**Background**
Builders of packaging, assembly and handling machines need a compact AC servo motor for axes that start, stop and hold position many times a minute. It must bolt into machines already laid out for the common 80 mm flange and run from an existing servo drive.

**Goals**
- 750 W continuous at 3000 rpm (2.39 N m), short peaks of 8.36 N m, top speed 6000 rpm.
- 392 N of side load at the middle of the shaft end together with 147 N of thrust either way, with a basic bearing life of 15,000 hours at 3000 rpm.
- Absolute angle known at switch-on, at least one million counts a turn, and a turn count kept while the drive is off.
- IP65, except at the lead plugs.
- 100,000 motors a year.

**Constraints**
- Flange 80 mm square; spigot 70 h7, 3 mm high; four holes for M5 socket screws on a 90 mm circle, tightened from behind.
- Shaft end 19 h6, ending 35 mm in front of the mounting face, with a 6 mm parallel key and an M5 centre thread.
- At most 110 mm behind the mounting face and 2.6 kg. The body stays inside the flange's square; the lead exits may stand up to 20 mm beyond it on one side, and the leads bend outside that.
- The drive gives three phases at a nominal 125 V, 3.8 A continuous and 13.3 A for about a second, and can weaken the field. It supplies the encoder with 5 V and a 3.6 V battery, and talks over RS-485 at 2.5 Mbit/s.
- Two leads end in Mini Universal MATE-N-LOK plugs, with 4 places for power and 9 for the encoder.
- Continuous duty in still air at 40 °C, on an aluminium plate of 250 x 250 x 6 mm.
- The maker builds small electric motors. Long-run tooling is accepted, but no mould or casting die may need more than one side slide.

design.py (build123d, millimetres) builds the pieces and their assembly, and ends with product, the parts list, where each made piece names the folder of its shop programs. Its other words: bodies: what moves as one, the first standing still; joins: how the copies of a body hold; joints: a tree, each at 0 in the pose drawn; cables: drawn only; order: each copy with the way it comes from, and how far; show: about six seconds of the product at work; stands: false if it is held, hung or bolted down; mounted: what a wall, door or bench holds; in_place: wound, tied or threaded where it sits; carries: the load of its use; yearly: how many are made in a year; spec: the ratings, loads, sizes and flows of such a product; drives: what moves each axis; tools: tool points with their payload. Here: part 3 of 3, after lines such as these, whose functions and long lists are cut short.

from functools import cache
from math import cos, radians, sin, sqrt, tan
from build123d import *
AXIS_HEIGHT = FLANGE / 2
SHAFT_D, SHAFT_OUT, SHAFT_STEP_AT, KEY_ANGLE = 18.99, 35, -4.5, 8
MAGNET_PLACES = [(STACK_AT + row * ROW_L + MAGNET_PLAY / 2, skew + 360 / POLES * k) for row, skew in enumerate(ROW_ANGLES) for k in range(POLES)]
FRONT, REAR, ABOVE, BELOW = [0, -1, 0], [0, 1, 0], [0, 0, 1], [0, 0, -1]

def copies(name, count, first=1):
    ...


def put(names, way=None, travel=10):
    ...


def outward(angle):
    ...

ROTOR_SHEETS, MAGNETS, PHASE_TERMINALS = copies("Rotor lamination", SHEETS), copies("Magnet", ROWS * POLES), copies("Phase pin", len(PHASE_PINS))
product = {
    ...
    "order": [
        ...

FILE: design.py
        {"group": "rotor", "steps": [
            put("Shaft-1"), put("End plate-1", REAR, 60), *[put(sheet, REAR, 60) for sheet in ROTOR_SHEETS], put("End plate-2", REAR, 22),
            *[put(magnet, outward(KEY_ANGLE + angle)) for magnet, (_, angle) in zip(MAGNETS, MAGNET_PLACES)], put("Sleeve-1", REAR, 62),
            put(["Front bearing inner-1", "Front bearing outer-1"], FRONT, 56), put("Retainer-1", REAR, 18),
            put(["Rear bearing inner-1", "Rear bearing outer-1"], REAR, 16), put("Circlip-1", REAR, 5), put("Dowel-2", REAR),
            put("Rear bracket-1", REAR, 18), put(copies("Retainer screw", 3), REAR, 18), put("Rear O-ring-1", FRONT, 110)]},
        {"group": "front end", "steps": [put("Front plate-1"), put("Front O-ring-1", REAR), put("Wave washer-1", REAR, 16)]},
        {"group": "terminals", "steps": [put("Terminal holder-1"), put(PHASE_TERMINALS, ABOVE, 20)]},  # they leave the mould as one
        {"group": "detector", "steps": [put("Detector board-1"), put("Header-1", REAR)]},
        {"group": "encoder", "steps": [
            put("Encoder board-1"), put("Board connector-1", REAR), put(["Header socket-1", "Emitter-1"], FRONT), put("Emitter holder-1", FRONT)]},
        # The encoder lead is threaded through cap, bush and cover, plug first, with its ring crimped on
        {"group": "cover", "steps": [
            put("Encoder cover-1"), put("Lead bush-1", ABOVE), put("Encoder crimp ring-1", ABOVE), put("Lead cap-1", ABOVE, 20),
            put(copies("Cap screw", 2), ABOVE, 26)]},
        # The stator slides on the dowel into the hot frame, phase pads up.
        # The holder is slid in its window until the pins lie on the pads, and sealed; they are soldered from the open rear end
        put("Frame-1"), put("Dowel-1", ABOVE), put("@wound stator", REAR, 66), put("@terminals", ABOVE, 16),
        # Potted through the port, with a core in the bore from each end and a plug in the earth screw's hole
        {"put": ["Potting-1"], "in_place": "poured"}, put("Port plug-1", BELOW),
        # A mandrel in the shaft's M5 runs in a bush in the empty seal seat, and keeps the magnets off the teeth as the rotor goes in
        put("@front end", FRONT, 16), put(copies("Front screw", 4), FRONT, 20),
        put("@rotor", REAR, 115), put(copies("Bracket screw", 4), REAR, 16), put(["Oil seal-1", "Garter spring-1"], FRONT, 42),
        # The power lead comes with grommet, ring and lug; its three cores are soldered to the pins above the frame
        put("Block gasket-1", ABOVE), put("Earth washer-1", ABOVE), put("Earth lug-1", ABOVE), put("Earth screw-1", ABOVE), put("Power grommet-1", ABOVE),
        put("Power crimp ring-1", ABOVE), put("Cable block-1", ABOVE, 20), put(copies("Block screw", 2), ABOVE, 24),
        put("@detector", REAR), put("Encoder hub-1", REAR, 16), put("Hub screw-1", REAR, 20),
        # With the shaft turning in its own bearings, the disc's track is centred to 0.002 mm under a microscope, index over the dowel, and cemented
        *[put(part, REAR) for part in ("Code disc-1", "Disc spacer-1", "Push ring-1", "Count magnet-1")],
        # The detector is set under the track, seen through the glass, and then screwed down
        put(copies("Detector screw", 2), REAR), put("@encoder", REAR, 16), put(copies("Holder screw", 3), REAR, 18),
        # The plug goes in while the cover hangs beside the motor on the service loop
        put("Cover O-ring-1", REAR, 14), put("Board plug-1", BELOW, 6), put("@cover", REAR, 16), put([*copies("Cover screw", 3), "Short cover screw-1"], REAR, 22),
        # Run against a reference encoder: the angle from the index to phase U's voltage, and a table of the error left, are stored in the encoder
        put("Key-1", outward(KEY_ANGLE)), put("Side label-1", [1, 0, 0]), put("Nameplate-1", BELOW),
        put(["Power plug-1", "Encoder plug-1"], REAR),
    ],
    "show": [{"move": {"shaft": -90}, "seconds": 0.6}, {"move": {"shaft": -180}, "seconds": 0.6},
             {"move": {"shaft": -1260}, "seconds": 2.4, "steady": True}, {"move": {"shaft": 0}, "seconds": 2.4}],
    "carries": [{"on": ["Shaft-1"], "newtons": 392}],
    "stands": False, "mounted": ["Front plate-1"],
    "spec": {"grams": 2300, "volts": 125, "watts": 750, "ip": 65, "mates": [["Front plate-1", "PCD 90"], ["Shaft-1", "M5"]],
             "loads": [{"on": "Shaft-1", "newtons": 147, "way": REAR, "at": [0, -SHAFT_OUT, AXIS_HEIGHT]}, {"joint": "shaft", "newton_metres": 8.36}]},
}
